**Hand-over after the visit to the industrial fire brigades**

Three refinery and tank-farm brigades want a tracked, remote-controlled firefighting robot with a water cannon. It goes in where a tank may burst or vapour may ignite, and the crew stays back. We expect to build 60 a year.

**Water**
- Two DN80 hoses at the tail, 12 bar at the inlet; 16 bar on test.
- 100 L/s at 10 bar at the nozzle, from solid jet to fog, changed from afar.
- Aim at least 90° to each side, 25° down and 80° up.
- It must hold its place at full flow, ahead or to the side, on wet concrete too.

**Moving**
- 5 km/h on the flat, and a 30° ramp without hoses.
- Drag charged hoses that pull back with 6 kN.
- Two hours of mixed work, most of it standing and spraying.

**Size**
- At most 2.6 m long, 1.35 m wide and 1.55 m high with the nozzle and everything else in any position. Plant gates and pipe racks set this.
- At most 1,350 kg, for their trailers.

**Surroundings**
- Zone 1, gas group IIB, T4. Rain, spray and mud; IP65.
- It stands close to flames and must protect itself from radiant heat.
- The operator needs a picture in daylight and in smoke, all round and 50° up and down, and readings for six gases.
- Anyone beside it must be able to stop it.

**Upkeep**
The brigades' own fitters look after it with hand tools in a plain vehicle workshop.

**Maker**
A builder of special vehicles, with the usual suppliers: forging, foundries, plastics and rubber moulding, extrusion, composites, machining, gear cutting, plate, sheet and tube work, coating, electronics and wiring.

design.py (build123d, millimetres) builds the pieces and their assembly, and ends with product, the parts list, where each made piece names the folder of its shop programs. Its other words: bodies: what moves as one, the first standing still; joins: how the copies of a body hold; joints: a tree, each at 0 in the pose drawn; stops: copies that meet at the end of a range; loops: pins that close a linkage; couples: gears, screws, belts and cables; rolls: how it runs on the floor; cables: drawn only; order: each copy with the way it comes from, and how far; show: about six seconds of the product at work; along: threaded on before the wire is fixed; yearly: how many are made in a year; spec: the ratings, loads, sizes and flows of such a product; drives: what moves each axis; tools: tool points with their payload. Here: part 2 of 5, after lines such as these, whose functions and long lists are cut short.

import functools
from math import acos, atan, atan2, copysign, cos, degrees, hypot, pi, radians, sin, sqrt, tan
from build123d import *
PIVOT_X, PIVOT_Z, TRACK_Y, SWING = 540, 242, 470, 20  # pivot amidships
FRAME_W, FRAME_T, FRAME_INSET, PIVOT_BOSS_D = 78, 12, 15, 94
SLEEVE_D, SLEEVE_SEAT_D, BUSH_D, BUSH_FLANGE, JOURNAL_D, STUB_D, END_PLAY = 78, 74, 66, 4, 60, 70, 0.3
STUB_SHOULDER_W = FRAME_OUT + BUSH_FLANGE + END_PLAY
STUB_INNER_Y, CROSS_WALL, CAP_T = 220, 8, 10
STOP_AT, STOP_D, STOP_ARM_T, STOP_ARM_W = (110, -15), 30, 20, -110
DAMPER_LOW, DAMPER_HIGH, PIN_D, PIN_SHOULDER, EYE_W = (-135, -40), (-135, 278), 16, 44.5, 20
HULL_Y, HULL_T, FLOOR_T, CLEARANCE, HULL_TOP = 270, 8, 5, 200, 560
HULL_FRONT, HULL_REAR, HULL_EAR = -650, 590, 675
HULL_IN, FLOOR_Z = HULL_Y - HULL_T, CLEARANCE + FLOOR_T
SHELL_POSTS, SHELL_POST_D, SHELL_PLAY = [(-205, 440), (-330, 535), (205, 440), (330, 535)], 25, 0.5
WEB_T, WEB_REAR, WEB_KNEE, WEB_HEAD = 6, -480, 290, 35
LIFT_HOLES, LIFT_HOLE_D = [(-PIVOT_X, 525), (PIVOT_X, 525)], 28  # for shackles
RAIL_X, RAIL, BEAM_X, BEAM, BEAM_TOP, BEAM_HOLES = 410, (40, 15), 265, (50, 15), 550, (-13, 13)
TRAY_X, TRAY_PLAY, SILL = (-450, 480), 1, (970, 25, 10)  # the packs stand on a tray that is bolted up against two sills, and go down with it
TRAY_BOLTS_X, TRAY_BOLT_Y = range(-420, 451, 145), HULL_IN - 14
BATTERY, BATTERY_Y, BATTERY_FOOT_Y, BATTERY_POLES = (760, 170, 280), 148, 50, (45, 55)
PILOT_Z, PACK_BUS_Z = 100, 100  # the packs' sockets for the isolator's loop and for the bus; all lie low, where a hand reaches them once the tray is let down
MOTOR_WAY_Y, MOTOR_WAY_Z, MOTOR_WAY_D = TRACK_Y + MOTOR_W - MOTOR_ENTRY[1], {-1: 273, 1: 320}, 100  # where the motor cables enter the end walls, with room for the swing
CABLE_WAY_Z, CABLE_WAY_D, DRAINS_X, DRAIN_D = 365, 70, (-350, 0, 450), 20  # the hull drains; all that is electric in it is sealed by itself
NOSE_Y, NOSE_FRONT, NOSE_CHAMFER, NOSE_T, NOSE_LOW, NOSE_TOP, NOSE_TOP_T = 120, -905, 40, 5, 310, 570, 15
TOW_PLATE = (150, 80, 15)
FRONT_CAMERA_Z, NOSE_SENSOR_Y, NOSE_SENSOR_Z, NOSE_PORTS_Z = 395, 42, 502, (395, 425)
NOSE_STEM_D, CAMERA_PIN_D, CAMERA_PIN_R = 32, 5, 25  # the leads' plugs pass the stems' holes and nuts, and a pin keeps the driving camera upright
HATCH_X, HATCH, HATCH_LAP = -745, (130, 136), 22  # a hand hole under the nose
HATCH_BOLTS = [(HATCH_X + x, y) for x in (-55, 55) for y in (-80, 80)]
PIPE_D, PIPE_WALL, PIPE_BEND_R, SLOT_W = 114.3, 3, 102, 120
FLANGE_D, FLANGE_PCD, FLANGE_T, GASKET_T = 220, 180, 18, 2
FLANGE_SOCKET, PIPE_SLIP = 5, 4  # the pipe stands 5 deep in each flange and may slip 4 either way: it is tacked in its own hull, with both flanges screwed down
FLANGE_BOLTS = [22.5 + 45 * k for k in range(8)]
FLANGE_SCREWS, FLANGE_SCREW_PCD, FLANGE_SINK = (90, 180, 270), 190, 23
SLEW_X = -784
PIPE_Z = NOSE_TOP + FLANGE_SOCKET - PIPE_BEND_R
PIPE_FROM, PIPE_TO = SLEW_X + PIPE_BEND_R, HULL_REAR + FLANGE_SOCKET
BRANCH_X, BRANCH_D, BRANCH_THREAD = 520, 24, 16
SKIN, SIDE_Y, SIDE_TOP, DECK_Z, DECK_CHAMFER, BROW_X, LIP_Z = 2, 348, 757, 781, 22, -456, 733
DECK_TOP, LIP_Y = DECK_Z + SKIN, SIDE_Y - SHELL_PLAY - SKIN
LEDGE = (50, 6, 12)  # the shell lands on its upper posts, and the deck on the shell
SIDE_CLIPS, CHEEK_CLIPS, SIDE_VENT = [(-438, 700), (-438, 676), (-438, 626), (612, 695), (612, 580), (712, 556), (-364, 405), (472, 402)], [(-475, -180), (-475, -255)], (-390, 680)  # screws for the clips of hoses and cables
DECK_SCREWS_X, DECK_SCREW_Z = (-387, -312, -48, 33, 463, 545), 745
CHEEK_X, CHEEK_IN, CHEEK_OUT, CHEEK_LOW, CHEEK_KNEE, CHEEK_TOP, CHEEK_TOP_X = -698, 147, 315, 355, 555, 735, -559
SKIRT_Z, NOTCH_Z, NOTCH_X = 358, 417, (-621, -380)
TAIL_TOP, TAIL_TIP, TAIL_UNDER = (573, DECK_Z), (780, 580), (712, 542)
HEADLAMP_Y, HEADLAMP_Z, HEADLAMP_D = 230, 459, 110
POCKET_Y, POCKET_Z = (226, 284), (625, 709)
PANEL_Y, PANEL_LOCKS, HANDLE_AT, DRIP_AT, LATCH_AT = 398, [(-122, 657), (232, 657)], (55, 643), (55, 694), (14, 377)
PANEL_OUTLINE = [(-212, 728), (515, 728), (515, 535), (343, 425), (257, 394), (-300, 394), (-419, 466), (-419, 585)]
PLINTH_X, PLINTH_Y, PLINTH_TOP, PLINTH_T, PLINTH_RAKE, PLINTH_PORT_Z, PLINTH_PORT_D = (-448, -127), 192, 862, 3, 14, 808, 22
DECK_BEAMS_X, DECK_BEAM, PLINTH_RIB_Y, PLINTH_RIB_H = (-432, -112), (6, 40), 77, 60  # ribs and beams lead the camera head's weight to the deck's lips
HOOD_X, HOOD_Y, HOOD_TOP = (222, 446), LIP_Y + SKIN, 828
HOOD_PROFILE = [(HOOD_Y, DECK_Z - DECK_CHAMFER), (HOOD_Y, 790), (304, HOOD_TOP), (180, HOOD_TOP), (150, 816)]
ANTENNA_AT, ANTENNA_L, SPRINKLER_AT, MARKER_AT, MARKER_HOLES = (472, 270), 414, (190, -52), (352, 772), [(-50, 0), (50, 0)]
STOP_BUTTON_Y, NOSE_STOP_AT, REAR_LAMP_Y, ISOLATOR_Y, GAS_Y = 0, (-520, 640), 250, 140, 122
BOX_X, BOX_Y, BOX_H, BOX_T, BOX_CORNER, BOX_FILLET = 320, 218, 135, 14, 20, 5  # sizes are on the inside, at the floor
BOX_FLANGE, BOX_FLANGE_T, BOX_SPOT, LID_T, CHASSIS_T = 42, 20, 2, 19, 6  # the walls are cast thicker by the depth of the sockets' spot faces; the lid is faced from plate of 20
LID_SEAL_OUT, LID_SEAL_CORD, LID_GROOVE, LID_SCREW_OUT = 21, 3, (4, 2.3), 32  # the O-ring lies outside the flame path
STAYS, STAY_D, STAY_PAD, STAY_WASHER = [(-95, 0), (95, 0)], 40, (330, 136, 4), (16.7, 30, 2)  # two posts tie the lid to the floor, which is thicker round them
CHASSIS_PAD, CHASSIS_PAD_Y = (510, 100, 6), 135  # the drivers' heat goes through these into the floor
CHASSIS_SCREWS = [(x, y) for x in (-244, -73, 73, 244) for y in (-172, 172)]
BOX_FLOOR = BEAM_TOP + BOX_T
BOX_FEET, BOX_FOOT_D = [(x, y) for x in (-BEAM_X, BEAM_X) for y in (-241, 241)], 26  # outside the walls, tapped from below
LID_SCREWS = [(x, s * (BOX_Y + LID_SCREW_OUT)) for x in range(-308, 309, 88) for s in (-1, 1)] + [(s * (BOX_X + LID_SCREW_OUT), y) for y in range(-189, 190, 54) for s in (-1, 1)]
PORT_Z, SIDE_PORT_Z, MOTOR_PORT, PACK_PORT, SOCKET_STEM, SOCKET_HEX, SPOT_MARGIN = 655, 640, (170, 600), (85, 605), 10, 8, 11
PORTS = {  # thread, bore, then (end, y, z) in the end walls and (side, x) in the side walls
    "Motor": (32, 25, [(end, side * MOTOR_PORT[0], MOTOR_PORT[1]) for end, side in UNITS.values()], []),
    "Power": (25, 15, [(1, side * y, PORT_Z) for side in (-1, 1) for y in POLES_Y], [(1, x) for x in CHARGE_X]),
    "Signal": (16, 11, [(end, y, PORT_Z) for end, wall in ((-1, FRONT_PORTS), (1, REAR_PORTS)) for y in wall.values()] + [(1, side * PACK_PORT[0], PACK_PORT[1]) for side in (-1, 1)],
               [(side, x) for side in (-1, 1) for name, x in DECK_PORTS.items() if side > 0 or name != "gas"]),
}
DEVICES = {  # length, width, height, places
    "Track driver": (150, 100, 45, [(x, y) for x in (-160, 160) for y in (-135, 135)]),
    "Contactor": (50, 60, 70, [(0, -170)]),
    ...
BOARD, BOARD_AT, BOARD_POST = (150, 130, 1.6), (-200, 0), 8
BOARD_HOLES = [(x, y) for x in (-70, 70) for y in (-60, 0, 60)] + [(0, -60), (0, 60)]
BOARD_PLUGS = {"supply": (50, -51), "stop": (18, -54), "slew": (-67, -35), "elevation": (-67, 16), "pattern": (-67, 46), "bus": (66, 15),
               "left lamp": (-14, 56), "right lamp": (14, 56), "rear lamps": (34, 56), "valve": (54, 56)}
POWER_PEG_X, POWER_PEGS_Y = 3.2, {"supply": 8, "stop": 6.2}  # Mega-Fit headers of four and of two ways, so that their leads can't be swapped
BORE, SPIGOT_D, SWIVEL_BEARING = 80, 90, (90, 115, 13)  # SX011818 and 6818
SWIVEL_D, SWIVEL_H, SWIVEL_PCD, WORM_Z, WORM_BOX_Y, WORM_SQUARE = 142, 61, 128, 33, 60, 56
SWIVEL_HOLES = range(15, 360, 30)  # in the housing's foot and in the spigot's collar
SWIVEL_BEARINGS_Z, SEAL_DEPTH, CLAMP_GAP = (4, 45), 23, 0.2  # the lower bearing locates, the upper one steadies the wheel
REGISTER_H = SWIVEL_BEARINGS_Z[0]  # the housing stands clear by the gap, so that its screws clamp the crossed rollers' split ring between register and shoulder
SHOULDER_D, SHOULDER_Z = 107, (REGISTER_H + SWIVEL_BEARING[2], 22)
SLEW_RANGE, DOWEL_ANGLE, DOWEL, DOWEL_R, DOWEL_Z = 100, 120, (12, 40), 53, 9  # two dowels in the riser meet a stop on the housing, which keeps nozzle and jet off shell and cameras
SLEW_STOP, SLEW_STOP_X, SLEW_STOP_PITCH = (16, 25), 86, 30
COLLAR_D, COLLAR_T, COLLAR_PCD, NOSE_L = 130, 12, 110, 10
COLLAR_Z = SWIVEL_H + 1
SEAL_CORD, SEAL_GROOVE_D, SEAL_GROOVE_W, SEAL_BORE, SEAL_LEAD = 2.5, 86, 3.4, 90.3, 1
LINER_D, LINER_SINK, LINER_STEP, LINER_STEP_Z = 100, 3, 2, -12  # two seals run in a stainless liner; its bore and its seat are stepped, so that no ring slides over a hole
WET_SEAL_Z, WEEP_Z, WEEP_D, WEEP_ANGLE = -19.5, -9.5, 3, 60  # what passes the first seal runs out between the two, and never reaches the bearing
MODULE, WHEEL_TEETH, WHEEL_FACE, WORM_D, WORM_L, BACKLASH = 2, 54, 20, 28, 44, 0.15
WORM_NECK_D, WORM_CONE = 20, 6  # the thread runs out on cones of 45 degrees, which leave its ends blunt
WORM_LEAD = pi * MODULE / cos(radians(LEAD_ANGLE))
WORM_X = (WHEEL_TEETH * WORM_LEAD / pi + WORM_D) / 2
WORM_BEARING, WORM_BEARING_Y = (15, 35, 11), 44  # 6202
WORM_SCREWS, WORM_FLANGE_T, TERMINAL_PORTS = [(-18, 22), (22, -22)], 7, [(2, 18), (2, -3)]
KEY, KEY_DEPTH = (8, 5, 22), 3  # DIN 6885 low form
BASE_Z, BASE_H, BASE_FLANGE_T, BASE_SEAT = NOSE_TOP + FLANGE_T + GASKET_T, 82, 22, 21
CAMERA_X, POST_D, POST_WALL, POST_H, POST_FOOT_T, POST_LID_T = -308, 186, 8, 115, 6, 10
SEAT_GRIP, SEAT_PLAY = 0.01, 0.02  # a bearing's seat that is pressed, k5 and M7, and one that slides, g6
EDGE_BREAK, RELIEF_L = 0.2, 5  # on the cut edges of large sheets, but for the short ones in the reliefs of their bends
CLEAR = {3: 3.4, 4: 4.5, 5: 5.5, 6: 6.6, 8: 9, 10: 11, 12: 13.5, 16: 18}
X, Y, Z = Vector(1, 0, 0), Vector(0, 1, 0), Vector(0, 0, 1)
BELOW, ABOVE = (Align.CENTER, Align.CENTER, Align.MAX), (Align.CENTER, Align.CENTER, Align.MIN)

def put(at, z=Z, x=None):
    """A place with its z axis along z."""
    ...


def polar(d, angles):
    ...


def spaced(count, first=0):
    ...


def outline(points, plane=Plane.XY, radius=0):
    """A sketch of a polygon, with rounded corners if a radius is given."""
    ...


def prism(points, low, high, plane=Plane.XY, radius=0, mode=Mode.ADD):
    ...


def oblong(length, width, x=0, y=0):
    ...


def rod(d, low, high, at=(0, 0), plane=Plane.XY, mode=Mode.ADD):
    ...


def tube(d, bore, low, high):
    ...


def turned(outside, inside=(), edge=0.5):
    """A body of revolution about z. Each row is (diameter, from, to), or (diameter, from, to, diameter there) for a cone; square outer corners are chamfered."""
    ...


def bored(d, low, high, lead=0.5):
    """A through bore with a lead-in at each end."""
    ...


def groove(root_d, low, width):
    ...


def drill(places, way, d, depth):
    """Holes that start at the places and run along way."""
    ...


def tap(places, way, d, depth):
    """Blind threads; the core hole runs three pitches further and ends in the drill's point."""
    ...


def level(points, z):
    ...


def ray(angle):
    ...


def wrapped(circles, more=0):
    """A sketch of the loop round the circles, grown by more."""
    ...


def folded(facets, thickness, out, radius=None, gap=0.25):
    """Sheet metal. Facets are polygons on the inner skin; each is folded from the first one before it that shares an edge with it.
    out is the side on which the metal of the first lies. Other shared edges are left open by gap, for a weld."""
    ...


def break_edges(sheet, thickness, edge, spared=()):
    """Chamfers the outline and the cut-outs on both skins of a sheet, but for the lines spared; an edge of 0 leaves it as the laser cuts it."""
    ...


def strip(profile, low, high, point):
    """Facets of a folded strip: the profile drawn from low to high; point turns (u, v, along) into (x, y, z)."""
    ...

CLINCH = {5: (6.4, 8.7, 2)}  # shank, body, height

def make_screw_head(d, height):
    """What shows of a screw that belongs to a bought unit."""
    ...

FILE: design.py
# ---------------------------------------------------------------- hull


def unit_point(end, at):
    """x and z of a place on a track unit."""
    return end * (PIVOT_X + at[0]), PIVOT_Z + at[1]


def make_hull_side(edge=EDGE_BREAK):
    low, front, rear = CLEARANCE - 7, HULL_FRONT - 7, HULL_REAR + 7
    with BuildPart() as side:
        prism([(-HULL_EAR, 228), (35 - HULL_EAR, low), (HULL_EAR - 35, low), (HULL_EAR, 228), (HULL_EAR, 285), (rear, 330), (rear, HULL_TOP), (front, HULL_TOP), (front, 305), (-HULL_EAR, 285)], -HULL_T / 2, HULL_T / 2, radius=8)
        for at, d in (((0, 0), STUB_D + 0.4), (DAMPER_HIGH, PIN_D + 0.3)):
            drill(level([unit_point(end, at) for end in (-1, 1)], -HULL_T), Z, d, 2 * HULL_T)
        drill(level(SHELL_POSTS, -HULL_T), Z, 14.3, 2 * HULL_T)
        drill(level(LIFT_HOLES, -HULL_T), Z, LIFT_HOLE_D, 2 * HULL_T)
        drill([(x + dx, BEAM_TOP - BEAM[1] / 2, -HULL_T) for x in (-BEAM_X, BEAM_X) for dx in BEAM_HOLES], Z, CLEAR[8], 2 * HULL_T)
        break_edges(side, HULL_T, edge)
    return side.part


def pipe_slot(plane, centre, length, low, high):
    """A slot for the main pipe that runs along the plane's y axis from centre."""
    rod(SLOT_W, low, high, centre, plane, Mode.SUBTRACT)
    prism(oblong(SLOT_W, length, centre[0], centre[1] + length / 2), low, high, plane, mode=Mode.SUBTRACT)


def hull_end(end):
    """An end wall of the hull, folded up from the floor beyond the tray."""
    outside, edge = (HULL_FRONT, TRAY_X[0]) if end < 0 else (HULL_REAR, TRAY_X[1])
    wall = outside - end * FLOOR_T
    folded(strip([(edge + end * TRAY_PLAY, FLOOR_Z), (wall, FLOOR_Z), (wall, HULL_TOP)], -HULL_IN, HULL_IN, lambda x, z, y: (x, y, z)), FLOOR_T, -Z, 6)
    pipe_slot(Plane.YZ, (0, PIPE_Z), 100, HULL_FRONT, HULL_REAR)
    drill([(wall, side * MOTOR_WAY_Y, MOTOR_WAY_Z[end]) for side in (-1, 1)], X * end, MOTOR_WAY_D, FLOOR_T)


def make_hull_floor(edge=EDGE_BREAK):
    with BuildPart() as floor:
        hull_end(-1)
        drill([(HULL_FRONT, 0, CABLE_WAY_Z)], X, CABLE_WAY_D, FLOOR_T)
        drill([(HULL_FRONT + 50, 0, CLEARANCE)], Z, DRAIN_D, FLOOR_T)
        break_edges(floor, FLOOR_T, edge)
    return floor.part


def make_rear_floor(edge=EDGE_BREAK):
    with BuildPart() as floor:
        hull_end(1)
        drill([(HULL_REAR, y, PIPE_Z + z) for z, y in polar(FLANGE_SCREW_PCD, FLANGE_SCREWS)], -X, CLEAR[10], FLOOR_T)
        break_edges(floor, FLOOR_T, edge)
    return floor.part


def make_sill():
    """The origin is the middle of its row of bolts, and +y points to the hull's side."""
    (length, width, height), middle = SILL, sum(TRAY_X) / 2
    with BuildPart() as sill:
        prism(oblong(length, width, 0, HULL_IN - TRAY_BOLT_Y - width / 2), 0, height)
        drill([(x - middle, 0, 0) for x in TRAY_BOLTS_X], Z, 8, height)
    return sill.part


TRAY_BOLTS = [(x, side * TRAY_BOLT_Y) for side in (-1, 1) for x in TRAY_BOLTS_X]


def make_battery_tray(edge=EDGE_BREAK):
    with BuildPart() as tray:
        prism(oblong(TRAY_X[1] - TRAY_X[0], 2 * (HULL_IN - TRAY_PLAY), sum(TRAY_X) / 2), 0, FLOOR_T, radius=10)
        drill(level(TRAY_BOLTS, 0), Z, CLEAR[8], FLOOR_T)
        drill([(x, 0, 0) for x in DRAINS_X], Z, DRAIN_D, FLOOR_T)
        if edge:
            chamfer(tray.edges().filter_by(Plane.XY), edge)
    return tray.part


def make_stub_axle():
    """z is the distance from the robot's middle."""
    shoulder, end = TRACK_Y - STUB_SHOULDER_W, TRACK_Y + STUB_SHOULDER_W
    with BuildPart() as axle:
        turned([(STUB_D - 2 * CROSS_WALL - 0.3, STUB_INNER_Y - 30, STUB_INNER_Y), (STUB_D, STUB_INNER_Y, shoulder), (JOURNAL_D - 0.15, shoulder, end)], edge=0.8)
        tap([(0, 0, end)], -Z, 16, 30)
    return axle.part


def make_cross_tube():
    with BuildPart() as axle:
        tube(STUB_D, STUB_D - 2 * CROSS_WALL, -STUB_INNER_Y, STUB_INNER_Y)
    return axle.part


def make_stop_arm():
    """Welded on the stub axle, which takes the stop's moment in torsion."""
    with BuildPart() as arm:
        extrude(wrapped([(0, 0, 50), (*STOP_AT, 30)]), amount=STOP_ARM_T / 2, both=True)
        for at, d in (((0, 0), STUB_D + 0.4), (STOP_AT, STOP_D + 0.4)):
            drill([(*at, -STOP_ARM_T)], Z, d, 2 * STOP_ARM_T)
    return arm.part


STOP_PIN_W = (STOP_ARM_W - STOP_ARM_T / 2 + 2, 2 - FRAME_W)


def make_stop_pin():
    with BuildPart() as pin:
        turned([(STOP_D, 0, STOP_PIN_W[1] - STOP_PIN_W[0])], edge=1)
    return pin.part


def make_shell_post():  # its cone leads the shell on
    tip = SIDE_Y - SHELL_PLAY - HULL_Y
    with BuildPart() as post:
        turned([(14, 1 - HULL_T, 0), (SHELL_POST_D, 0, tip - 2), (SHELL_POST_D, tip - 2, tip, SHELL_POST_D - 4)])
        tap([(0, 0, tip)], -Z, 8, 18)
    return post.part


def make_nose_web():
    """Stands behind the front wall in line with a side of the nose, and takes the jet's moment into floor and cross tube."""
    front, top, relief = HULL_FRONT + FLOOR_T, NOSE_TOP - NOSE_TOP_T, 12
    with BuildPart() as web:
        prism([(front, FLOOR_Z + relief), (front + relief, FLOOR_Z), (WEB_REAR, FLOOR_Z), (WEB_REAR, WEB_KNEE), (front + WEB_HEAD, top), (front, top)], -WEB_T / 2, WEB_T / 2)
        drill([(-PIVOT_X, PIVOT_Z, -WEB_T)], Z, STUB_D + 0.4, 2 * WEB_T)
        prism(oblong(STUB_D / 2, STUB_D, -PIVOT_X, FLOOR_Z), -WEB_T, WEB_T, mode=Mode.SUBTRACT)
    return web.part


def make_battery_rail():
    with BuildPart() as rail:
        Box(RAIL[0], 2 * (HULL_IN - SILL[1] - 12), RAIL[1], align=ABOVE)
        drill([(0, side * BATTERY_Y + y, 0) for side in (-1, 1) for y in (-BATTERY_FOOT_Y, BATTERY_FOOT_Y)], Z, 10, RAIL[1])
    return rail.part


def make_cross_beam():
    with BuildPart() as beam:
        Box(BEAM[0], 2 * HULL_IN - 0.6, BEAM[1], align=BELOW)
        for side in (-1, 1):
            tap([(x, side * (HULL_IN - 0.3), -BEAM[1] / 2) for x in BEAM_HOLES], Y * -side, 8, 20)
        drill([(0, y, 0) for x, y in BOX_FEET if x > 0], -Z, CLEAR[10], BEAM[1])
    return beam.part


def nose_plan(more=0):
    y, front, cut = NOSE_Y + more, NOSE_FRONT - more, NOSE_CHAMFER + more * (2 - sqrt(2))
    return [(HULL_FRONT, -y), (front + cut, -y), (front, cut - y), (front, y - cut), (front + cut, y), (HULL_FRONT, y)]


NOSE_GLANDS = [put((NOSE_FRONT + NOSE_CHAMFER / 2, NOSE_Y - NOSE_CHAMFER / 2, z), Y - X) for z in NOSE_PORTS_Z]


def make_nose_wall():
    with BuildPart() as wall:
        facets = strip(nose_plan(-NOSE_T), NOSE_LOW, NOSE_TOP - NOSE_TOP_T, lambda x, y, z: (x, y, z))
        folded([facets[k] for k in (2, 1, 3, 0, 4)], NOSE_T, -X, 6)
        drill([(NOSE_FRONT, 0, FRONT_CAMERA_Z), *[(NOSE_FRONT, side * NOSE_SENSOR_Y, NOSE_SENSOR_Z) for side in (-1, 1)]], X, NOSE_STEM_D + 0.5, NOSE_T)
        drill([(NOSE_FRONT, 0, FRONT_CAMERA_Z + CAMERA_PIN_R)], X, CAMERA_PIN_D + 0.4, NOSE_T)
        with Locations(*NOSE_GLANDS):
            Hole(16 / 2, NOSE_T)
    return wall.part


def make_nose_top():
    with BuildPart() as top:
        prism(nose_plan(), 0, NOSE_TOP_T)
        pipe_slot(Plane((SLEW_X, 0, 0), x_dir=-Y), (0, 0), 200, 0, NOSE_TOP_T)
        drill([(SLEW_X + x, y, 0) for x, y in polar(FLANGE_SCREW_PCD, FLANGE_SCREWS)], Z, 10, NOSE_TOP_T)
    return top.part


def make_nose_floor():
    with BuildPart() as floor:
        prism(nose_plan(), 0, HULL_T)
        prism(oblong(*HATCH, HATCH_X), 0, HULL_T, radius=25, mode=Mode.SUBTRACT)
        drill(level(HATCH_BOLTS, 0), Z, 6, HULL_T)
    return floor.part


def make_nose_hatch():
    with BuildPart() as hatch:
        prism(oblong(HATCH[0] + HATCH_LAP, HATCH[1] + 2 * HATCH_LAP, HATCH_X), 0, NOSE_T, radius=10)
        drill(level(HATCH_BOLTS, 0), Z, CLEAR[6], NOSE_T)
        drill([(HATCH_X, 0, 0)], Z, DRAIN_D, NOSE_T)
    return hatch.part


def make_tow_plate():
    width, height, thickness = TOW_PLATE
    with BuildPart() as plate:
        prism(oblong(width, height), 0, thickness)
        fillet(plate.edges().filter_by(Axis.Z).group_by(Axis.Y)[0], 10)
        prism(oblong(44, 36, 0, 4), 0, thickness, radius=8, mode=Mode.SUBTRACT)
    return plate.part


def make_battery():
    length, width, height = BATTERY
    with BuildPart() as battery:
        prism(oblong(length, width), 0, height, radius=10)
        prism(oblong(2 * RAIL_X + RAIL[0], width - 40), 0, 6)
        rod(16, length / 2, length / 2 + 12, (0, PACK_BUS_Z), Plane.YZ)
        for side in (-1, 1):
            rod(28, length / 2, length / 2 + 20, (side * BATTERY_POLES[0], BATTERY_POLES[1]), Plane.YZ)
            rod(16, length / 2, length / 2 + 12, (side * BATTERY_POLES[0], PILOT_Z), Plane.YZ)
            prism(oblong(12, 130, side * 170), height, height + 45, radius=4)  # lifting handles
            prism(oblong(12, 106, side * 170), height, height + 33, mode=Mode.SUBTRACT)
        drill([(x, y, 0) for x in (-RAIL_X, RAIL_X) for y in (-BATTERY_FOOT_Y, BATTERY_FOOT_Y)], Z, CLEAR[10], 6)
    return battery.part


# ---------------------------------------------------------------- waterway


def make_main_pipe():
    with BuildPart() as pipe:
        tube(PIPE_D, PIPE_D - 2 * PIPE_WALL, PIPE_FROM, PIPE_TO)
        drill([(0, PIPE_D / 2, BRANCH_X)], -Y, BRANCH_D + 0.3, 10)
    return pipe.part


def make_pipe_bend():
    """Short-radius weld bend, from along x up to along z."""
    with BuildPart() as bend:
        with BuildSketch(Plane.YZ):
            Circle(PIPE_D / 2)
            Circle(PIPE_D / 2 - PIPE_WALL, mode=Mode.SUBTRACT)
        revolve(axis=Axis((0, 0, PIPE_BEND_R), Y), revolution_arc=90)
    return bend.part


def make_pipe_flange():
    with BuildPart() as flange:
        turned([(FLANGE_D, 0, FLANGE_T)], [(PIPE_D + 0.4, 0, FLANGE_SOCKET + PIPE_SLIP), (100, FLANGE_SOCKET + PIPE_SLIP, FLANGE_T)])
        drill(level(polar(FLANGE_PCD, FLANGE_BOLTS), 0), Z, 16, FLANGE_T)
        with Locations(*level(polar(FLANGE_SCREW_PCD, FLANGE_SCREWS), FLANGE_T)):
            CounterSinkHole(CLEAR[10] / 2, FLANGE_SINK / 2, counter_sink_angle=90)
    return flange.part


def make_flange_gasket():
    with BuildPart() as gasket:
        tube(FLANGE_D - 2, 102, -0.2, GASKET_T + 0.2)  # as thick as before the bolts squeeze it
        drill(level(polar(FLANGE_PCD, FLANGE_BOLTS), -1), Z, CLEAR[16], GASKET_T + 2)
    return gasket.part


def make_branch_boss():
    with BuildPart() as boss:
        turned([(BRANCH_D, -5, 0), (32, 0, 20)])
        drill([(0, 0, 20)], -Z, 14.5, 25)
        drill([(0, 0, 20)], -Z, 16, BRANCH_THREAD)
    return boss.part


def make_cooling_valve():
    with BuildPart() as valve:
        rod(16, -12, 0)
        prism(oblong(40, 40), 0, 45, radius=4)
        rod(34, 45, 90)
        rod(10, -12, 25, mode=Mode.SUBTRACT)
    return valve.part


def make_breeching():
    """Collecting breeching: a DN100 flange at z = 0, two DN80 couplings with check valves, and a cock that drains the waterway."""
    with BuildPart() as inlet:
        turned([(FLANGE_D, 0, BASE_FLANGE_T), (120, BASE_FLANGE_T, 90)], edge=1)
        prism(oblong(124, 280), 80, 170, radius=61)
        for side in (-1, 1):
            rod(100, 170, 205, (0, side * 80))
            rod(126, 205, 240, (0, side * 80))
            drill([(0, side * 80, 130)], Z, 76, 110)
        rod(26, -100, -58, (0, 125), Plane.YZ)
        prism(oblong(14, 14, -84), 125, 146, radius=3)
        prism(oblong(14, 60, -84, 20), 146, 150, radius=5)
        prism(oblong(104, 260), 92, 158, radius=51, mode=Mode.SUBTRACT)
        drill([(0, 0, 0)], Z, 100, 100)
        drill(level(polar(FLANGE_PCD, FLANGE_BOLTS), 0), Z, CLEAR[16], BASE_FLANGE_T)
    return inlet.part

# ---------------------------------------------------------------- shell


def between(a, b, k, value):
    """The point on the line from a to b whose coordinate k has the value."""
    return tuple(p + (q - p) * (value - a[k]) / (b[k] - a[k]) for p, q in zip(a, b))


def cheek_side(x, z):
    return (*between((CHEEK_X, -CHEEK_OUT), (BROW_X, -SIDE_Y), 0, x), z)


def cheek_slope(z):
    return between((CHEEK_X, CHEEK_KNEE), (CHEEK_TOP_X, CHEEK_TOP), 1, z)[0]


def cheek_bevel():
    """The corners of the bevel between the left cheek's side and its top."""
    p, q, r = Vector(cheek_side(cheek_slope(692), 692)), Vector(CHEEK_TOP_X, -288, CHEEK_TOP), Vector(BROW_X, -SIDE_Y, 715)
    normal = (q - p).cross(r - p)
    return p, q, Vector(BROW_X, q.Y - (BROW_X - q.X) * normal.X / normal.Y, CHEEK_TOP), r


def nose_stop(side):
    """A place on the outside of a cheek's side, for its stop button."""
    (x, y, z), normal = cheek_side(*NOSE_STOP_AT), Vector(CHEEK_OUT - SIDE_Y, side * (BROW_X - CHEEK_X), 0).normalized()
    return put(Vector(x, -side * y, z) + normal * SKIN, normal, Z)


def make_left_side(edge=EDGE_BREAK):
    p, q, s, r = cheek_bevel()
    main = [(BROW_X, NOTCH_Z), (BROW_X, r.Z), (BROW_X + 4, SIDE_TOP), (601, SIDE_TOP), (783, 580), (709, 538), (720, 521), (519, 441), (487, SKIRT_Z), (NOTCH_X[1] + 7, SKIRT_Z), (NOTCH_X[1], NOTCH_Z)]
    cheek = [(BROW_X, NOTCH_Z), (BROW_X, r.Z), (p.X, p.Z), (CHEEK_X, CHEEK_KNEE), (CHEEK_X, CHEEK_LOW), (NOTCH_X[0], CHEEK_LOW), (NOTCH_X[0], NOTCH_Z)]
    on_side = lambda points: [(x, -SIDE_Y, z) for x, z in points]
    with BuildPart() as side:
        folded([on_side(main), [cheek_side(x, z) for x, z in cheek], [p, q, s, r]], SKIN, -Y)
        prism(oblong(290, 140, 55, 635), SIDE_Y, SIDE_Y + SKIN, Plane.XZ, 15, Mode.SUBTRACT)  # service opening
        drill(on_side((x, DECK_SCREW_Z) for x in DECK_SCREWS_X), -Y, CLEAR[5], SKIN)
        drill(on_side([*SHELL_POSTS, SIDE_VENT]), -Y, 11, SKIN)
        drill(on_side(SIDE_CLIPS), -Y, CLEAR[5], SKIN)
        with Locations(nose_stop(-1)):
            Hole(22.5 / 2, SKIN)
        drill(on_side((LATCH_AT[0] + x, LATCH_AT[1] - 4) for x in (-9, 9)), -Y, CLEAR[4], SKIN)
        break_edges(side, SKIN, edge)
    return side.part


def make_right_side(edge=EDGE_BREAK):
    return mirror(make_left_side(edge), Plane.XZ)


def make_left_cheek(edge=EDGE_BREAK):
    p, q, s, r = cheek_bevel()
    inner = lambda x, z: (x, -CHEEK_IN, z)
    knee, top = [inner(CHEEK_X, CHEEK_KNEE), cheek_side(CHEEK_X, CHEEK_KNEE)], [q, inner(CHEEK_TOP_X, CHEEK_TOP)]
    wall = [(CHEEK_X, CHEEK_LOW), (CHEEK_X, CHEEK_KNEE), (CHEEK_TOP_X, CHEEK_TOP), (BROW_X, CHEEK_TOP), (BROW_X, 705), (-615, 564), (-672, 564), (-672, CHEEK_LOW)]
    with BuildPart() as cheek:
        folded([[*knee, p, *top], [*knee, cheek_side(CHEEK_X, CHEEK_LOW), inner(CHEEK_X, CHEEK_LOW)], [*top, inner(BROW_X, CHEEK_TOP), s], [inner(*at) for at in wall]], SKIN, -X)
        low, high = [Vector(cheek_slope(z), 0, z) for z in POCKET_Z]
        slope = Plane((low + high) / 2, x_dir=Y, z_dir=Y.cross(high - low))
        prism(oblong(POCKET_Y[1] - POCKET_Y[0], (high - low).length, -sum(POCKET_Y) / 2), -5, 5, slope, 3, Mode.SUBTRACT)
        drill([(CHEEK_X, -HEADLAMP_Y, HEADLAMP_Z)], -X, 22.5, SKIN)
        drill(level(CHEEK_CLIPS, CHEEK_TOP), Z, CLEAR[5], SKIN)
        break_edges(cheek, SKIN, edge)
    return cheek.part


def make_right_cheek(edge=EDGE_BREAK):
    return mirror(make_left_cheek(edge), Plane.XZ)


POCKET_FLOOR, POCKET_BACK = POCKET_Z[0] - 6, cheek_slope(POCKET_Z[1] + 6)


def make_spray_pocket():
    """The recess behind each cheek's window; y = 0 is its middle."""
    half, front, top = (POCKET_Y[1] - POCKET_Y[0]) / 2 + 3, cheek_slope(POCKET_FLOOR), POCKET_Z[1] + 6
    corners = lambda y: [(front, y, POCKET_FLOOR), (POCKET_BACK, y, POCKET_FLOOR), (POCKET_BACK, y, top)]
    left, right = corners(-half), corners(half)
    with BuildPart() as pocket:
        folded([[*left[1:], *right[:0:-1]], [*left[:2], *right[1::-1]], left, right], SKIN, X)
        drill([(POCKET_BACK - 30, 0, POCKET_FLOOR)], -Z, 16.5, SKIN)
    return pocket.part


def make_glacis(edge=EDGE_BREAK):
    with BuildPart() as glacis:
        folded(strip([(BROW_X - 1, CHEEK_TOP - 1), (-640, NOSE_TOP + 2), (-668, NOSE_TOP + 2)], SKIN - CHEEK_IN, CHEEK_IN - SKIN, lambda x, z, y: (x, y, z)), SKIN, Z)
        break_edges(glacis, SKIN, edge)
    return glacis.part


def tail_place(y, z):
    """A place on the outside of the tail's slope."""
    normal = Vector(TAIL_TOP[1] - TAIL_TIP[1], 0, TAIL_TIP[0] - TAIL_TOP[0]).normalized()
    return put(Vector(between(TAIL_TOP, TAIL_TIP, 1, z)[0], y, z) + normal * SKIN, normal, Y)


TAIL_FITTINGS = [tail_place(STOP_BUTTON_Y, 720), *[tail_place(y, 650) for y in (-REAR_LAMP_Y, REAR_LAMP_Y, ISOLATOR_Y)]]  # stop button, rear lamps, charging socket
ISOLATOR, ISOLATOR_HOLES, ISOLATOR_L = tail_place(-ISOLATOR_Y, 650), oblong(55, 55), 45


def make_tail(edge=EDGE_BREAK):
    at = lambda y, z: (between(TAIL_TOP, TAIL_TIP, 1, z)[0], y, z)
    corners = [(LIP_Y - DECK_CHAMFER, DECK_Z), (SIDE_Y, SIDE_TOP), (SIDE_Y, TAIL_TIP[1])]
    with BuildPart() as tail:
        folded([[at(y, z) for y, z in corners] + [at(-y, z) for y, z in corners[::-1]], *strip([TAIL_TIP, TAIL_UNDER], -SIDE_Y, SIDE_Y, lambda x, z, y: (x, y, z))], SKIN, X)
        with Locations(*TAIL_FITTINGS):
            Hole(22.5 / 2, SKIN)
        with Locations(ISOLATOR):
            Hole(52 / 2, SKIN)
            with Locations(*ISOLATOR_HOLES):
                Hole(CLEAR[4] / 2, SKIN)
        break_edges(tail, SKIN, edge)
    return tail.part


def marker_way(side):
    """Where a marker lamp's lead passes the deck's bevel."""
    normal = Vector(0, side, 1).normalized()
    return put(Vector(MARKER_AT[0], side * (LIP_Y - DECK_CHAMFER / 2), DECK_Z - DECK_CHAMFER / 2) + normal * SKIN, normal, X)


def make_deck(edge=EDGE_BREAK):
    low, rear = DECK_Z - DECK_CHAMFER, lambda z: between(TAIL_TOP, TAIL_TIP, 1, z)[0] - 2
    top_y, front = LIP_Y - DECK_CHAMFER, BROW_X + 1
    top = [(front, -top_y, DECK_Z), (rear(DECK_Z), -top_y, DECK_Z), (rear(DECK_Z), top_y, DECK_Z), (front, top_y, DECK_Z)]
    bevels = [[(front, s * top_y, DECK_Z), (rear(DECK_Z), s * top_y, DECK_Z), (rear(low), s * LIP_Y, low), (front, s * LIP_Y, low)] for s in (-1, 1)]
    lips = [[(front, s * LIP_Y, low), (rear(low), s * LIP_Y, low), (rear(low), s * LIP_Y, LIP_Z), (front + 12, s * LIP_Y, LIP_Z)] for s in (-1, 1)]
    with BuildPart() as deck:
        folded([top, *bevels, *lips], SKIN, Z)
        prism(oblong(270, 330, sum(PLINTH_X) / 2), DECK_Z, DECK_TOP, radius=20, mode=Mode.SUBTRACT)  # opening under the plinth
        drill([(ANTENNA_AT[0], s * ANTENNA_AT[1], DECK_Z) for s in (-1, 1)], Z, 16.5, SKIN)
        drill([(*SPRINKLER_AT, DECK_Z)], Z, 22.5, SKIN)
        for s in (-1, 1):
            drill([(x, s * LIP_Y, DECK_SCREW_Z) for x in DECK_SCREWS_X], Y * s, CLINCH[5][0], SKIN)
            with Locations(marker_way(s)):
                Hole(12 / 2, SKIN)
        break_edges(deck, SKIN, edge)
    return deck.part


def make_deck_beam():
    """Spans the deck from lip to lip under an end of the plinth."""
    thickness, depth = DECK_BEAM
    edge = [(LIP_Y - 0.3, DECK_Z - depth), (LIP_Y - 0.3, DECK_Z - DECK_CHAMFER - 0.3), (LIP_Y - DECK_CHAMFER - 0.6, DECK_Z)]
    with BuildPart() as beam:
        prism(edge + [(-y, z) for y, z in edge[::-1]], -thickness / 2, thickness / 2)
    return beam.part


def make_brow(edge=EDGE_BREAK):
    """Closes the deck's front, above the cheeks."""
    corners = [(LIP_Y - DECK_CHAMFER, DECK_TOP), (LIP_Y + 1, DECK_TOP - DECK_CHAMFER - 1), (LIP_Y + 1, 720), (324, CHEEK_TOP + SKIN + 1)]
    with BuildPart() as brow:
        prism(corners + [(-y, z) for y, z in corners[::-1]], BROW_X - 1, BROW_X + 1, Plane.YZ)
        break_edges(brow, SKIN, edge)
    return brow.part


def make_plinth(edge=EDGE_BREAK):
    (front, rear), z = PLINTH_X, PLINTH_TOP - PLINTH_T
    top = [(front, -PLINTH_Y, z), (rear, -PLINTH_Y, z), (rear, PLINTH_Y, z), (front, PLINTH_Y, z)]
    foot = [(x + dx, y * 1.03, DECK_TOP) for (x, y, _), dx in zip(top, (0, PLINTH_RAKE, PLINTH_RAKE, 0))]
    chevron = [(0, 0), (30, 24), (44, 24), (14, 0), (44, -24), (30, -24)]
    with BuildPart() as plinth:
        folded([top, *[[top[k - 1], top[k], foot[k], foot[k - 1]] for k in range(4)]], PLINTH_T, Z)
        for s in (-1, 1):  # vents for the gas detector
            normal = Vector(0, s * (z - DECK_TOP), 0.03 * PLINTH_Y).normalized()
            for x, way in ((-428, 1), (-148, -1)):
                prism([(u * way, v) for u, v in chevron], -2, 6, Plane((x, s * PLINTH_Y * 1.015, (z + DECK_TOP) / 2), x_dir=X, z_dir=normal), mode=Mode.SUBTRACT)
        drill([(CAMERA_X + x, y, z) for x, y in polar(POST_D - POST_WALL, spaced(4, 45))], Z, CLEAR[5], PLINTH_T)
        drill([(CAMERA_X, 0, z)], Z, 32, PLINTH_T)  # round the breather
        drill([(front, 0, PLINTH_PORT_Z)], -X, PLINTH_PORT_D, PLINTH_T)
        drill([(CAMERA_X + x, GAS_Y, z) for x in (-50, 50)], Z, 3, PLINTH_T)
        corners = plinth.edges().filter_by(Axis.Z, tolerance=15).filter_by(lambda line: line.length > RELIEF_L)
        break_edges(plinth, PLINTH_T, edge, corners.sort_by_distance(((front + rear) / 2, 0, z))[:8])  # the roots of the corner welds stay square
    return plinth.part


def make_plinth_rib():
    """Stands under the camera's post, from the plinth's front wall to its rear one."""
    front, top, relief = PLINTH_X[0] + 0.3, PLINTH_TOP - PLINTH_T, 5
    rear = lambda z: (between((PLINTH_X[1], top), (PLINTH_X[1] + PLINTH_RAKE, DECK_TOP), 1, z)[0] - 0.3, z)
    with BuildPart() as rib:
        prism([(front, top - PLINTH_RIB_H), rear(top - PLINTH_RIB_H), rear(top - relief), (PLINTH_X[1] - relief, top), (front + relief, top), (front, top - relief)], -PLINTH_T / 2, PLINTH_T / 2)
    return rib.part


def make_grommet(hole, wall):
    with BuildPart() as grommet:
        turned([(hole + 2, -wall - 2, -wall), (hole, -wall, 0), (hole + 8, 0, 4)], [(hole - 5, -wall - 2, 4)], 0)
    return grommet.part


def hood_profile():
    return [(-y, z) for y, z in HOOD_PROFILE] + HOOD_PROFILE[::-1]


def make_hood(edge=EDGE_BREAK):
    """Its skirts reach down over the deck's bevels, and carry the marker lamps."""
    x, z = MARKER_AT
    with BuildPart() as hood:
        facets = strip(hood_profile(), *HOOD_X, lambda y, z, x: (x, y, z))
        folded([facets[k] for k in (4, 3, 5, 2, 6, 1, 7, 0, 8)], SKIN, Z)
        for s in (-1, 1):
            drill([(x, s * HOOD_Y, z)], Y * s, 7, SKIN)
            drill([(x + dx, s * HOOD_Y, z) for dx, _ in MARKER_HOLES], Y * s, CLINCH[5][0], SKIN)
        break_edges(hood, SKIN, edge)
    return hood.part


def make_hood_end(edge=EDGE_BREAK):
    """Stands on the deck and its bevels, and covers half the hood's edge, which leaves a corner for the weld."""
    mitre = SKIN * tan(pi / 8)
    corners = [(LIP_Y - DECK_CHAMFER + mitre, DECK_TOP), (LIP_Y + SKIN, DECK_Z - DECK_CHAMFER + mitre), *[(y + SKIN / 2, z + SKIN / 2) for y, z in HOOD_PROFILE]]
    with BuildPart() as end:
        prism(corners + [(-y, z) for y, z in corners[::-1]], 0, SKIN)
        break_edges(end, SKIN, edge)
    return end.part


def make_left_panel(edge=EDGE_BREAK):
    face = [(x, -PANEL_Y, z) for x, z in PANEL_OUTLINE]
    back = [(x, -SIDE_Y - SKIN - 0.5, z) for x, z in PANEL_OUTLINE]
    with BuildPart() as panel:
        folded([face, *[[face[k - 1], face[k], back[k], back[k - 1]] for k in range(len(face))]], SKIN, -Y)
        drill([(x, -PANEL_Y, z) for x, z in PANEL_LOCKS], -Y, 11, SKIN)
        prism(oblong(100, 32, *HANDLE_AT), PANEL_Y, PANEL_Y + SKIN, Plane.XZ, 2, Mode.SUBTRACT)
        break_edges(panel, SKIN, edge)
    return panel.part


def make_right_panel(edge=EDGE_BREAK):
    return mirror(make_left_panel(edge), Plane.XZ)


def make_panel_post():
    with BuildPart() as post:
        turned([(20, 0, PANEL_Y - SIDE_Y - SKIN)])
        tap([(0, 0, PANEL_Y - SIDE_Y - SKIN)], -Z, 8, 18)
    return post.part


def make_ledge():
    with BuildPart() as ledge:
        Box(*LEDGE, align=ABOVE)
    return ledge.part

def make_drip_rail(edge=EDGE_BREAK):
    with BuildPart() as rail:
        Box(530, 6, SKIN, align=ABOVE)
        break_edges(rail, SKIN, edge)
    return rail.part


def make_flush_pull():
    with BuildPart() as pull:
        prism(oblong(112, 44), 0, 3, radius=4)
        prism(oblong(99.6, 31.6), -18, 0, radius=2)
        prism(oblong(94, 26), -16, 3, radius=2, mode=Mode.SUBTRACT)
        for s in (-1, 1):  # barbs
            prism([(s * 49.6, -SKIN - 0.1), (s * 50.5, -SKIN - 0.1), (s * 49.6, -9)], -8, 8, Plane.XZ)
    return pull.part


def make_panel_rest():
    with BuildPart() as rest:
        prism(oblong(32, 24), 0, 3, radius=3)
        prism(oblong(14, 8, 0, 10.5), 0, 52, radius=2)
        drill([(x, -4, 0) for x in (-9, 9)], Z, CLEAR[4], 3)
    return rest.part


def panel_fitting(rows, thread, length=16):
    """A round fitting that stands on z = 0, with a threaded stem below."""
    with BuildPart() as fitting:
        turned([(thread, -length, 0), *rows], edge=1)
    return fitting.part


def make_headlamp():
    with BuildPart() as lamp:
        turned([(22, -16, 0), (HEADLAMP_D - 14, 0, 8, HEADLAMP_D), (HEADLAMP_D, 8, 20)], [(0, -16, 14), (HEADLAMP_D - 16, 14, 20)], 1.5)
        with Locations(*level(polar(HEADLAMP_D - 8, spaced(8, 22.5)), 20)):
            add(make_screw_head(4.5, 1.5))
    return lamp.part


def make_headlamp_lens():
    with BuildPart() as lens:
        turned([(HEADLAMP_D - 16, 14, 20), (HEADLAMP_D - 16, 20, 23, 60)], edge=0)
    return lens.part


def make_rear_lamp():
    return panel_fitting([(70, 0, 18), (70, 18, 24, 50)], 22)


def make_stop_button():
    return panel_fitting([(36, 0, 12), (22, 12, 24), (44, 24, 34), (44, 34, 40, 24)], 22, 40)


def make_antenna():
    return panel_fitting([(24, 0, 92), (27, 92, 127), (20, 127, ANTENNA_L)], 16)


def make_sprinkler():
    ridges = [row for z in range(78, 124, 15) for row in ((44, z, z + 11), (40, z + 11, z + 15))]
    return panel_fitting([(44, 0, 14), (24, 14, 78), *ridges, (40, 138, 152, 66), (66, 152, 178)], 22)


def make_spray_nozzle():
    return panel_fitting([(22, 0, 48), (14, 48, 58), (18, 58, 70)], 16)


def make_front_camera():
    with BuildPart() as camera:
        turned([(NOSE_STEM_D, -16, 0), (64, 0, 42), (76, 42, 62)], [(0, -16, 56), (50, 56, 62)], 1.5)
        rod(CAMERA_PIN_D, 1 - NOSE_T, 0, (CAMERA_PIN_R, 0))
    return camera.part


def make_obstacle_sensor():
    with BuildPart() as sensor:
        turned([(NOSE_STEM_D, -16, 0), (52, 0, 28), (62, 28, 45)], [(0, -16, 42), (50, 42, 45)], 1)
    return sensor.part


def make_marker_lamp():
    with BuildPart() as lamp:
        prism(oblong(115, 24), 0, 3, radius=11)
        prism(oblong(88, 24), 3, 20, radius=8)
        fillet(lamp.faces().sort_by(Axis.Z)[-1].edges(), 6)
        drill(level(MARKER_HOLES, 0), Z, CLEAR[5], 3)
    return lamp.part


# ---------------------------------------------------------------- control box


def end_port(end, y, z=PORT_Z):
    return put((end * (BOX_X + BOX_T), y, z), X * end)


def side_port(side, x):
    return put((x, side * (BOX_Y + BOX_T), SIDE_PORT_Z), Y * side, X)


SOCKETS = {kind: [end_port(*at) for at in ends] + [side_port(*at) for at in sides] for kind, (_, _, ends, sides) in PORTS.items()}


def box_plan(more, z):
    """A sketch at z of the box's inside, grown by more."""
    return outline(oblong(2 * (BOX_X + more), 2 * (BOX_Y + more)), Plane.XY.offset(z), BOX_CORNER + more)


def box_room(stock=0):
    """The inside of the box as it is cast; stock lies on its rim, stays and pads. z = 0 is its floor."""
    rim, draft, (length, width, height) = BOX_H + stock, tan(radians(1.5)), CHASSIS_PAD
    with BuildPart(mode=Mode.PRIVATE) as room:
        extrude(box_plan(draft * rim, rim), amount=-rim, taper=1.5)
        fillet(room.faces().sort_by(Axis.Z)[0].edges(), BOX_FILLET)
        extrude(outline(oblong(*STAY_PAD[:2]), radius=50), amount=STAY_PAD[2], taper=60, mode=Mode.SUBTRACT)
        with Locations(*STAYS):
            Cone(STAY_D / 2 + draft * BOX_H, STAY_D / 2 - draft * stock, rim, align=ABOVE, mode=Mode.SUBTRACT)
        fillet([edge for wire in room.faces().filter_by(Plane.XY).sort_by(Axis.Z)[1].inner_wires() for edge in wire.edges()], BOX_FILLET)
        for side in (-1, 1):
            extrude(outline(oblong(length + 2 * height, width + 2 * height, 0, side * CHASSIS_PAD_Y), radius=16), amount=height + stock, taper=45, mode=Mode.SUBTRACT)
    return room.part


def box_body(stock=0):
    """The outside of the box before it is machined; stock lies on its flange and underside."""
    low, neck, rim = -BOX_T - stock, BOX_H - BOX_FLANGE_T, BOX_H + stock
    draft = (neck + BOX_T) * tan(radians(1))
    with BuildPart(mode=Mode.PRIVATE) as box:
        extrude(box_plan(BOX_T + BOX_SPOT + draft, neck), amount=low - neck, taper=1)
        for x, y in BOX_FEET:
            foot = oblong(BOX_FOOT_D + 2 * draft, 2 * (BOX_FOOT_D + draft), x, y - copysign(BOX_FOOT_D / 2, y))
            extrude(outline(foot, Plane.XY.offset(neck), BOX_FOOT_D / 2), amount=low - neck, taper=1)
            fillet([edge for edge in box.edges(Select.NEW) if edge.length > neck], BOX_FILLET - 1)
        extrude(box_plan(BOX_FLANGE + stock, rim), amount=neck - rim, taper=1 if stock else 0)
        extrude(box_plan(BOX_T + BOX_SPOT + draft + BOX_FILLET, neck), amount=-2 * BOX_FILLET, taper=45)
    return box.part


def make_control_box():
    with BuildPart() as box:
        add(box_body())
        add(box_room(), mode=Mode.SUBTRACT)
        width, depth = LID_GROOVE
        extrude(box_plan(LID_SEAL_OUT + width / 2, BOX_H) - box_plan(LID_SEAL_OUT - width / 2, BOX_H), amount=depth, dir=-Z, mode=Mode.SUBTRACT)
        drill(level(LID_SCREWS, BOX_H), -Z, 8, BOX_FLANGE_T)
        tap(level(STAYS, BOX_H), -Z, 16, 37)
        tap(level(BOX_FEET, -BOX_T), Z, 10, 23)
        tap(level(CHASSIS_SCREWS, CHASSIS_PAD[2]), -Z, 6, 11.5)
        for kind, places in SOCKETS.items():
            with BuildPart(mode=Mode.PRIVATE) as port:
                turned([(PORTS[kind][0], -BOX_T, 0), (PORTS[kind][0] + SPOT_MARGIN, 0, 3 * BOX_SPOT)], edge=0)
            add([Pos(Z=-BOX_FLOOR) * place * port.part for place in places], mode=Mode.SUBTRACT)
    return box.part


def make_lid_seal():
    """As thick as before the lid squeezes it."""
    path = box_plan(LID_SEAL_OUT, 0).wire()
    with BuildPart() as seal:
        with BuildSketch(Plane(path @ 0, z_dir=path % 0)):
            Circle(LID_SEAL_CORD / 2)
        sweep(path=path)
    return seal.part


def make_box_lid():
    with BuildPart() as lid:
        extrude(box_plan(BOX_FLANGE, 0), amount=LID_T)
        drill(level(LID_SCREWS, 0), Z, CLEAR[8], LID_T)
        drill(level(STAYS, 0), Z, CLEAR[16], LID_T)
    return lid.part


DEVICE_SCREWS = [(x + s * (length / 2 + 7), y) for length, _, _, places in DEVICES.values() for x, y in places for s in (-1, 1)]
BOARD_POSTS = [(BOARD_AT[0] + x, BOARD_AT[1] + y) for x, y in BOARD_HOLES]


def make_chassis_plate():
    with BuildPart() as plate:
        prism(oblong(2 * BOX_X - 80, 2 * BOX_Y - 12), 0, CHASSIS_T, radius=8)
        for places, d in ((STAYS, STAY_D + 16), (CHASSIS_SCREWS, CLEAR[6]), (DEVICE_SCREWS, 5), (BOARD_POSTS, 3)):
            drill(level(places, 0), Z, d, CHASSIS_T)
    return plate.part


@functools.cache
def make_device(length, width, height, screw=5, foot=5):
    """A cased unit with a fixing ear at each end."""
    with BuildPart() as device:
        prism(oblong(length, width), 0, height, radius=4)
        prism(oblong(length + 26, min(width, 30)), 0, foot, radius=3)
        drill([(s * (length / 2 + 7), 0, 0) for s in (-1, 1)], Z, CLEAR[screw], foot)
    return device.part


def make_isolator():
    with BuildPart() as isolator:
        turned([(50, -ISOLATOR_L, 0), (56, 0, 18)], edge=1)
        prism(oblong(69, 69), 0, 3, radius=6)
        prism(oblong(52, 12), 18, 36, radius=4)
        drill(level(ISOLATOR_HOLES, 0), Z, CLEAR[4], 3)
    return isolator.part


def make_charging_socket():
    return panel_fitting([(48, 0, 10), (42, 10, 34)], 22, 24)


def make_output_board():
    with BuildPart() as board:
        Box(*BOARD, align=ABOVE)
        drill(level(BOARD_HOLES, 0), Z, 3.2, BOARD[2])
        drill([Vector(BOARD_PLUGS[name]) + (POWER_PEG_X, side * y) for name, y in POWER_PEGS_Y.items() for side in (-1, 1)], Z, 3, BOARD[2])  # pegs of the Mega-Fit headers
    return board.part


# ---------------------------------------------------------------- monitor


def seal_seat(plane, d, depth):
    """A bore along the plane's z axis, with a lead-in for an O-ring."""
    section = outline([(0, 0), (d / 2 + SEAL_LEAD, 0), (d / 2, SEAL_LEAD), (d / 2, depth), (0, depth)], Plane(plane.origin, x_dir=plane.x_dir, z_dir=-plane.y_dir))
    revolve(section, Axis(plane.origin, plane.z_dir), mode=Mode.SUBTRACT)


def liner_seat(face):
    """The stepped seat of a swivel's liner below the face, and the hole that drains the gallery round it."""
    into, out = face.reverse(), face.x_dir.rotate(Axis((0, 0, 0), face.z_dir), WEEP_ANGLE)
    rod(SWIVEL_BEARING[1], 0, LINER_SINK, plane=into, mode=Mode.SUBTRACT)
    rod(LINER_D + 2 * LINER_STEP, 0, -LINER_STEP_Z, plane=into, mode=Mode.SUBTRACT)
    seal_seat(into.offset(-LINER_STEP_Z), LINER_D + 0.1, SEAL_DEPTH + LINER_STEP_Z + 1)
    drill([face.offset(WEEP_Z).origin], out, WEEP_D, SWIVEL_D / 2 + 1)


def make_seal_liner():
    """Its flange is the register of the housing, and the bearing's outer ring clamps it."""
    wet, cone = SEAL_BORE - LINER_STEP, LINER_STEP_Z - 2.5
    with BuildPart() as liner:
        turned([(LINER_D, -SEAL_DEPTH, -LINER_SINK), (SWIVEL_BEARING[1] - 0.06, -LINER_SINK, REGISTER_H)],
               [(wet, -SEAL_DEPTH, cone), (wet, cone, LINER_STEP_Z, SEAL_BORE), (SEAL_BORE, LINER_STEP_Z, -2 * SEAL_LEAD), (SEAL_BORE, -2 * SEAL_LEAD, 0, SEAL_BORE + 2 * SEAL_LEAD), (106, 0, REGISTER_H)])
        groove(LINER_D - 4, WET_SEAL_Z, SEAL_GROOVE_W)
        for a in spaced(4, 45):
            drill([Z * WEEP_Z], ray(radians(a)), WEEP_D, LINER_D)
    return liner.part


def make_monitor_base():
    with BuildPart() as base:
        turned([(FLANGE_D, 0, BASE_FLANGE_T), (SWIVEL_D, BASE_FLANGE_T, BASE_H)], [(100, 0, 45, BORE), (BORE, 45, BASE_H)], 1)
        liner_seat(Plane.XY.offset(BASE_H))
        drill(level(polar(FLANGE_PCD, FLANGE_BOLTS), 0), Z, CLEAR[16], BASE_FLANGE_T)
        drill(level(polar(SWIVEL_PCD, SWIVEL_HOLES), 0), Z, CLEAR[6], BASE_H)
        drill(level(polar(SWIVEL_PCD, SWIVEL_HOLES), 0), Z, 11, BASE_SEAT)
    return base.part


WORM_FRONT, SLEW_STOP_SCREWS = WORM_X + WORM_SQUARE / 2, [(SLEW_STOP_X, side * SLEW_STOP_PITCH / 2) for side in (-1, 1)]


def swivel_housing(stop):
    front = WORM_FRONT
    with BuildPart() as housing:
        with BuildSketch(Plane.XY.offset(CLAMP_GAP)) as plan:
            Circle(SWIVEL_D / 2)
            with Locations((front / 2, 0)):
                Rectangle(front, 2 * WORM_BOX_Y)
            fillet(plan.vertices().filter_by(lambda v: v.X < front - 1 and abs(v.Y) > 1), 11)
        extrude(amount=SWIVEL_H - CLAMP_GAP)
        seat, (low, high) = (SWIVEL_BEARING[1] + SEAT_PLAY) / 2, SHOULDER_Z
        revolve(outline([(0, CLAMP_GAP), (seat + 0.5, CLAMP_GAP), (seat, CLAMP_GAP + 0.5), (seat, low), (SHOULDER_D / 2, low), (SHOULDER_D / 2, high),
                         (seat, high), (seat, SWIVEL_H - 0.5), (seat + 0.5, SWIVEL_H), (0, SWIVEL_H)], Plane.XZ), Axis.Z, mode=Mode.SUBTRACT)
        for side in (-1, 1):
            seal_seat(Plane((WORM_X, side * WORM_BOX_Y, WORM_Z), x_dir=X, z_dir=Y * -side), WORM_BEARING[1] - SEAT_GRIP, WORM_BOX_Y)
        drill([(front, 0, WORM_Z)], -X, 6, WORM_SQUARE / 2)  # grease for the worm
        tap(level(polar(SWIVEL_PCD, SWIVEL_HOLES), CLAMP_GAP), Z, 6, 10.5)
        if stop:
            tap(level(SLEW_STOP_SCREWS, SWIVEL_H), -Z, 6, 12)
        for side in (-1, 1):
            tap([(WORM_X + x, side * WORM_BOX_Y, WORM_Z + z) for x, z in WORM_SCREWS], Y * -side, 6, 10.5)
    return housing.part


def make_slew_housing():
    return swivel_housing(stop=True)


def make_elevation_housing():
    return swivel_housing(stop=False)


def slew_stop_half(x):
    """Half the stop's length at x: its ends lie along the dowels at the ends of the slew."""
    mitre = radians(DOWEL_ANGLE - SLEW_RANGE)
    return x * tan(mitre) - DOWEL[0] / 2 / cos(mitre)


def make_slew_stop():
    (width, height), x = SLEW_STOP, SLEW_STOP_X
    with BuildPart() as stop:
        prism([(at, side * slew_stop_half(at)) for side in (-1, 1) for at in (x + side * width / 2, x - side * width / 2)], 0, height)
        drill(level(SLEW_STOP_SCREWS, 0), Z, CLEAR[6], height)
    return stop.part


def make_dowel():
    with BuildPart() as dowel:
        turned([(DOWEL[0], 0, DOWEL[1])], edge=1.2)
    return dowel.part


SEAL_Z = (-6.5, COLLAR_Z + COLLAR_T + 3.5)
CIRCLIP_T, KEY_Z = 3, WORM_Z


def key_outline():
    with BuildSketch(Plane((SPIGOT_D / 2 - KEY_DEPTH, 0, KEY_Z), x_dir=Z, z_dir=X)) as sketch:
        SlotOverall(KEY[2], KEY[0])
    return sketch.sketch


def make_spigot():
    shoulder, top = SWIVEL_BEARINGS_Z[1] + SWIVEL_BEARING[2], COLLAR_Z + COLLAR_T
    with BuildPart() as spigot:
        turned([(SPIGOT_D - LINER_STEP, 1 - SEAL_DEPTH, WEEP_Z), (SPIGOT_D - SEAT_PLAY, WEEP_Z, shoulder), (97, shoulder, COLLAR_Z), (COLLAR_D, COLLAR_Z, top), (SPIGOT_D, top, top + NOSE_L)], [(BORE, 1 - SEAL_DEPTH, top + NOSE_L)])
        for z in SEAL_Z:
            groove(SEAL_GROOVE_D, z, SEAL_GROOVE_W)
        groove(SEAL_GROOVE_D - LINER_STEP, WET_SEAL_Z, SEAL_GROOVE_W)
        groove(86.5, SWIVEL_BEARINGS_Z[0] - CIRCLIP_T, CIRCLIP_T + 0.15)  # for a DIN 471 ring, which leaves bearings and wheel no end play
        extrude(key_outline(), amount=KEY[1], mode=Mode.SUBTRACT)
        drill(level(polar(COLLAR_PCD, SWIVEL_HOLES), COLLAR_Z), Z, CLEAR[6], COLLAR_T)
        drill(level(polar(COLLAR_PCD, SWIVEL_HOLES), COLLAR_Z), Z, 11, 6.5)
    return spigot.part


def make_wiper():
    """A V-ring that grips the collar and runs on the housing's top."""
    r = COLLAR_D / 2
    with BuildPart() as wiper:
        revolve(outline([(r - 0.5, 3), (r + 5.2, -0.2), (r + 5.7, 0.5), (r + 2, 4), (r + 4, 4), (r + 4, 8), (r - 0.5, 8)], Plane.XZ), Axis.Z)
    return wiper.part


def make_key():
    with BuildPart() as key:
        extrude(key_outline(), amount=KEY[1])
    return key.part


def make_circlip():
    with BuildPart() as clip:
        turned([(97, 0, CIRCLIP_T)], [(86.5, 0, CIRCLIP_T)], 0)
        prism(oblong(20, 8, 45), 0, CIRCLIP_T, mode=Mode.SUBTRACT)
    return clip.part


WHEEL_HUB = (SHOULDER_Z[0] - WORM_Z, SWIVEL_BEARINGS_Z[1] - WORM_Z)
KEYWAY_TO = SPIGOT_D / 2 + KEY[1] - KEY_DEPTH + 0.2


WORM_ROOT_D, WORM_TIP_D, WORM_END = WORM_D - 2.5 * MODULE, WORM_D + 2 * MODULE, WORM_BOX_Y + 22
WORM_GAP = lambda d: (WORM_LEAD + 2 * BACKLASH) / 2 + (d - WORM_D) * tan(radians(20))


def wheel_gap(z):
    """A sketch at z of the gap that the worm's thread sweeps out of its wheel, with the backlash."""
    pitch_r, reach = WORM_X - WORM_D / 2, WORM_D / 2 + 1.25 * MODULE
    root, rim = WORM_X - sqrt(reach**2 - z**2), pitch_r + 1.6 * MODULE

    def flank(r, side):
        widest, turns = acos(root / r), []
        for a in [widest * k / 40 for k in range(-40, 41)]:
            across = WORM_X - r * cos(a)
            thread = (WORM_LEAD - WORM_GAP(2 * hypot(across, z)) + BACKLASH) / 2
            turns.append(side * a + (thread - side * (r * sin(a) - WORM_LEAD * atan2(z, across) / (2 * pi))) / pitch_r)
        return ray(side * max(turns)) * r

    with BuildSketch(Plane.XY.offset(z)) as sketch:
        with BuildLine():
            for side in (-1, 1):
                ThreePointArc(*[flank(r, side) for r in (root + 0.1, (root + rim) / 2, rim)])
            for r in (root + 0.1, rim):
                Line(flank(r, -1), flank(r, 1))
        make_face()
    return sketch.sketch


def make_worm_wheel():
    """Throated, so that its teeth bear on the worm along a line."""
    with BuildPart(mode=Mode.PRIVATE) as gap:
        loft([wheel_gap((WHEEL_FACE + 1) * k / 6) for k in range(-3, 4)])
    with BuildPart() as wheel:
        rod(2 * WORM_X - WORM_D + 3 * MODULE, -WHEEL_FACE / 2, WHEEL_FACE / 2)
        Torus(WORM_X, WORM_D / 2 - MODULE, mode=Mode.SUBTRACT)
        with Locations(*[Rot(Z=a) for a in spaced(WHEEL_TEETH, 180 / WHEEL_TEETH)]):
            add(gap.part, mode=Mode.SUBTRACT)
        rod(98, *WHEEL_HUB)
        bored(SPIGOT_D + 0.1, *WHEEL_HUB)
        prism(oblong(KEYWAY_TO, KEY[0], KEYWAY_TO / 2), *WHEEL_HUB, mode=Mode.SUBTRACT)
    return wheel.part


def make_worm():
    """Single start, right hand; the motor drives the flat at +z."""
    seat, journal, foot, turns = WORM_BEARING_Y + WORM_BEARING[2], WORM_BEARING[0] + SEAT_GRIP, WORM_L / 2 + WORM_CONE, 5
    with BuildPart(mode=Mode.PRIVATE) as gap:
        with BuildLine():
            path = Helix(WORM_LEAD, WORM_LEAD, WORM_D / 2)
        section = [(d / 2, side * WORM_GAP(d) / 2) for d, side in ((WORM_ROOT_D, -1), (WORM_TIP_D + 1, -1), (WORM_TIP_D + 1, 1), (WORM_ROOT_D, 1))]
        sweep(outline(section, Plane.XZ), path, is_frenet=True)
    with BuildPart() as worm:
        turned([(journal, -seat, -WORM_BEARING_Y), (WORM_NECK_D, -WORM_BEARING_Y, -foot), (WORM_NECK_D, -foot, -WORM_L / 2, WORM_TIP_D), (WORM_TIP_D, -WORM_L / 2, WORM_L / 2),
                (WORM_TIP_D, WORM_L / 2, foot, WORM_NECK_D), (WORM_NECK_D, foot, WORM_BEARING_Y), (journal, WORM_BEARING_Y, seat), (12, seat, WORM_END)])
        prism(oblong(4, 14, 7), WORM_BOX_Y, WORM_END, mode=Mode.SUBTRACT)
        for k in range(-turns, turns):
            add(Pos(Z=k * WORM_LEAD) * gap.part, mode=Mode.SUBTRACT)
    return worm.part
